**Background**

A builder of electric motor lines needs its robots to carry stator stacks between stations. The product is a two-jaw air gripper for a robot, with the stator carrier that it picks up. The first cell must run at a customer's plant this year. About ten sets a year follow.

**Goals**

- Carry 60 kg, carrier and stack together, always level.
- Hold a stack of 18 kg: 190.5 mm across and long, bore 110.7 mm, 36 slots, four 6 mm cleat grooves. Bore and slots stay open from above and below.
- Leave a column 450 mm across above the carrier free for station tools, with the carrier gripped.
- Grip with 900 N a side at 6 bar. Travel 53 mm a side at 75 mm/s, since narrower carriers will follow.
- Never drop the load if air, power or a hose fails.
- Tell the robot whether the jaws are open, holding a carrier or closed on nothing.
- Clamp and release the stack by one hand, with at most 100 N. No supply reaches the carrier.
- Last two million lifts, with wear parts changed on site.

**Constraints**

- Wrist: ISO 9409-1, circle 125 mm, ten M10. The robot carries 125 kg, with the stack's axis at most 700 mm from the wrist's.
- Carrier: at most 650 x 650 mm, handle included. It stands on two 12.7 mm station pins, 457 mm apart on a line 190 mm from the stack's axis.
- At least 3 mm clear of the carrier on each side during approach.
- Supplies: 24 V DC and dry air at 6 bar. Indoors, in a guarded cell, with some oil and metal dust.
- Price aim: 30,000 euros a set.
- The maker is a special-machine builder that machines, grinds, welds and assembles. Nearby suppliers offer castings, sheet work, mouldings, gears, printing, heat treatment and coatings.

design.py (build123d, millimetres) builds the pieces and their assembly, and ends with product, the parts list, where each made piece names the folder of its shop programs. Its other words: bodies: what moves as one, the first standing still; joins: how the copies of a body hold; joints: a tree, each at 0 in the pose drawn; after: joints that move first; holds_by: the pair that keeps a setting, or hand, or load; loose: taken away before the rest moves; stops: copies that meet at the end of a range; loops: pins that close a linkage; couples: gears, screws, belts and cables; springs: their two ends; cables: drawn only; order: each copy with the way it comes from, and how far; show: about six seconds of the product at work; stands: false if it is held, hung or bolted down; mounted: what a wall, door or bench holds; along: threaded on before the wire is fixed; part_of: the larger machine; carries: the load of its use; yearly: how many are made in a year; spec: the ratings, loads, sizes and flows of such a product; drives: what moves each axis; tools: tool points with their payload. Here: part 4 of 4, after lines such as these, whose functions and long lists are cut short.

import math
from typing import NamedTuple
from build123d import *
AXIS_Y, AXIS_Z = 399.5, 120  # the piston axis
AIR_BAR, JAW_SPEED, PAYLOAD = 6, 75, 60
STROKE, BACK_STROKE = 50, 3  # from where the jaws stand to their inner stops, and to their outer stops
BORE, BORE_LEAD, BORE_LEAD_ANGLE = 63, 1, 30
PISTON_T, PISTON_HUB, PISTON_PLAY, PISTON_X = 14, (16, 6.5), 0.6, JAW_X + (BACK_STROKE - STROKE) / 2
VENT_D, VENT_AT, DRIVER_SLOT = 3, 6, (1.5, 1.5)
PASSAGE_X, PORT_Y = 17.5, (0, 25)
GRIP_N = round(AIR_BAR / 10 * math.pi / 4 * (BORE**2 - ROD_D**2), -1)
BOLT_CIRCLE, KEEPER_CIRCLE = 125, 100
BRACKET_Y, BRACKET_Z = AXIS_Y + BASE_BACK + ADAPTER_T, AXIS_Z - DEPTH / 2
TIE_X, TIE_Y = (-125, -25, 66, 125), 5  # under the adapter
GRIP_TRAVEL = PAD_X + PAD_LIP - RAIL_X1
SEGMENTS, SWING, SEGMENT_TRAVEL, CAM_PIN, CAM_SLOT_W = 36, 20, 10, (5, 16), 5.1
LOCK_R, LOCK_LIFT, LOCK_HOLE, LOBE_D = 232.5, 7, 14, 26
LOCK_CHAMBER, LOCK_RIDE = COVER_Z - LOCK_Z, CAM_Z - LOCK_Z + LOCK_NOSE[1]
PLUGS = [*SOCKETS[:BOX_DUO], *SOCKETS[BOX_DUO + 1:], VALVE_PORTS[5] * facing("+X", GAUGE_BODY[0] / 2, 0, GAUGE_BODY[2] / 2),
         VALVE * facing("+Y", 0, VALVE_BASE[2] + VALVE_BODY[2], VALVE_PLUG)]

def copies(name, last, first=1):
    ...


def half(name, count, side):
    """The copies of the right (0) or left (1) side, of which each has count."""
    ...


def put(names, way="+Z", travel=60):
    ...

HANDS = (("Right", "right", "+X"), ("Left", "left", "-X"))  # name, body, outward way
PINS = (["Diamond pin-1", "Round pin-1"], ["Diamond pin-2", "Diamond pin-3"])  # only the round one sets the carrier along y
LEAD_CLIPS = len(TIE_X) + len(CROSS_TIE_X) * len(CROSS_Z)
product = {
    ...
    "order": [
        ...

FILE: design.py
        put(copies("Sensor bracket", 2), "+Y", 40), put(copies("Sensor bracket screw", 4), "+Y", 40),
        *[step for k, (_, body, out) in enumerate(HANDS) for step in (
            put(f"Laser sensor-{k + 1}", out, 20), put(half("Sensor screw", 2, k), out, 30), put(f"@{body} finger", "-Y", 30), put(half("Finger screw", 4, k), "-Y", 50))],
        put([*copies("Plug", len(PLUGS)), "Supply plug-1", "Duo plug-1"], "+Y", 150),
        put(copies("Cable clip", LEAD_CLIPS, len(TIE_X) + 1), "+Y", 10), put(copies("Clip screw", LEAD_CLIPS, len(TIE_X) + 1), "+Y", 15),
        put([*copies("Cable clip", len(TIE_X)), *copies("Supply clip", 2), "Hose clamp-1"], "-Z", 10),
        put([*copies("Clip screw", len(TIE_X)), *copies("Clip screw", LEAD_CLIPS + 2, LEAD_CLIPS + 1), "Hose clamp screw-1"], "-Z", 30), put("@carrier", "-Y", 320),
    ],
    "show": [
        {"move": {"lock": LOCK_LIFT}, "seconds": 0.2}, {"move": {"clamp lever": SWING}, "seconds": 0.4}, {"move": {"lock": LOCK_RIDE}, "seconds": 0.1}, {"move": {"stator": 80}, "seconds": 0.4},
        {"move": {"stator": 0}, "seconds": 0.4}, {"move": {"clamp lever": 0}, "seconds": 0.4}, {"move": {"lock": 0}, "seconds": 0.1},
        {"move": {"right jaw": GRIP_TRAVEL}, "seconds": 0.5}, {"move": {"right jaw": -BACK_STROKE}, "seconds": 0.5}, {"move": {"carrier": 300}, "seconds": 0.7},
        {"move": {"right jaw": STROKE}, "seconds": 0.75}, {"move": {"right jaw": -BACK_STROKE}, "seconds": 0.75}, {"move": {"carrier": 0}, "seconds": 0.7},
        {"move": {"right jaw": GRIP_TRAVEL}, "seconds": 0.4},
    ],
    "carries": [{"on": PINS[0] + PINS[1], "newtons": 10 * PAYLOAD}],
    "spec": {
        "grams": 87000,
        "volts": 24,
        "mates": [["Wrist flange-1", f"PCD {BOLT_CIRCLE}"]],
        "work": [{"drive": "right jaw", "by": "fluid", "out": "left jaw", "travel": BACK_STROKE + STROKE, "newtons": 900, "rated": 0.9 * GRIP_N}],
        "loads": [{"in": "Jaw-1", "bar": AIR_BAR}],
        # From each port to the chamber that it fills: the inner one closes the jaw, the outer one opens it.
        "flows": [{"of": "air", "bar": AIR_BAR, "in": [0, AXIS_Y + y, BRACKET_Z + 10], "out": [PISTON_X + side * (PISTON_T / 2 + 1), AXIS_Y + BORE / 4, AXIS_Z], "bore": VENT_D}
                  for y, side in zip(PORT_Y, (-1, 1))],
    },
}
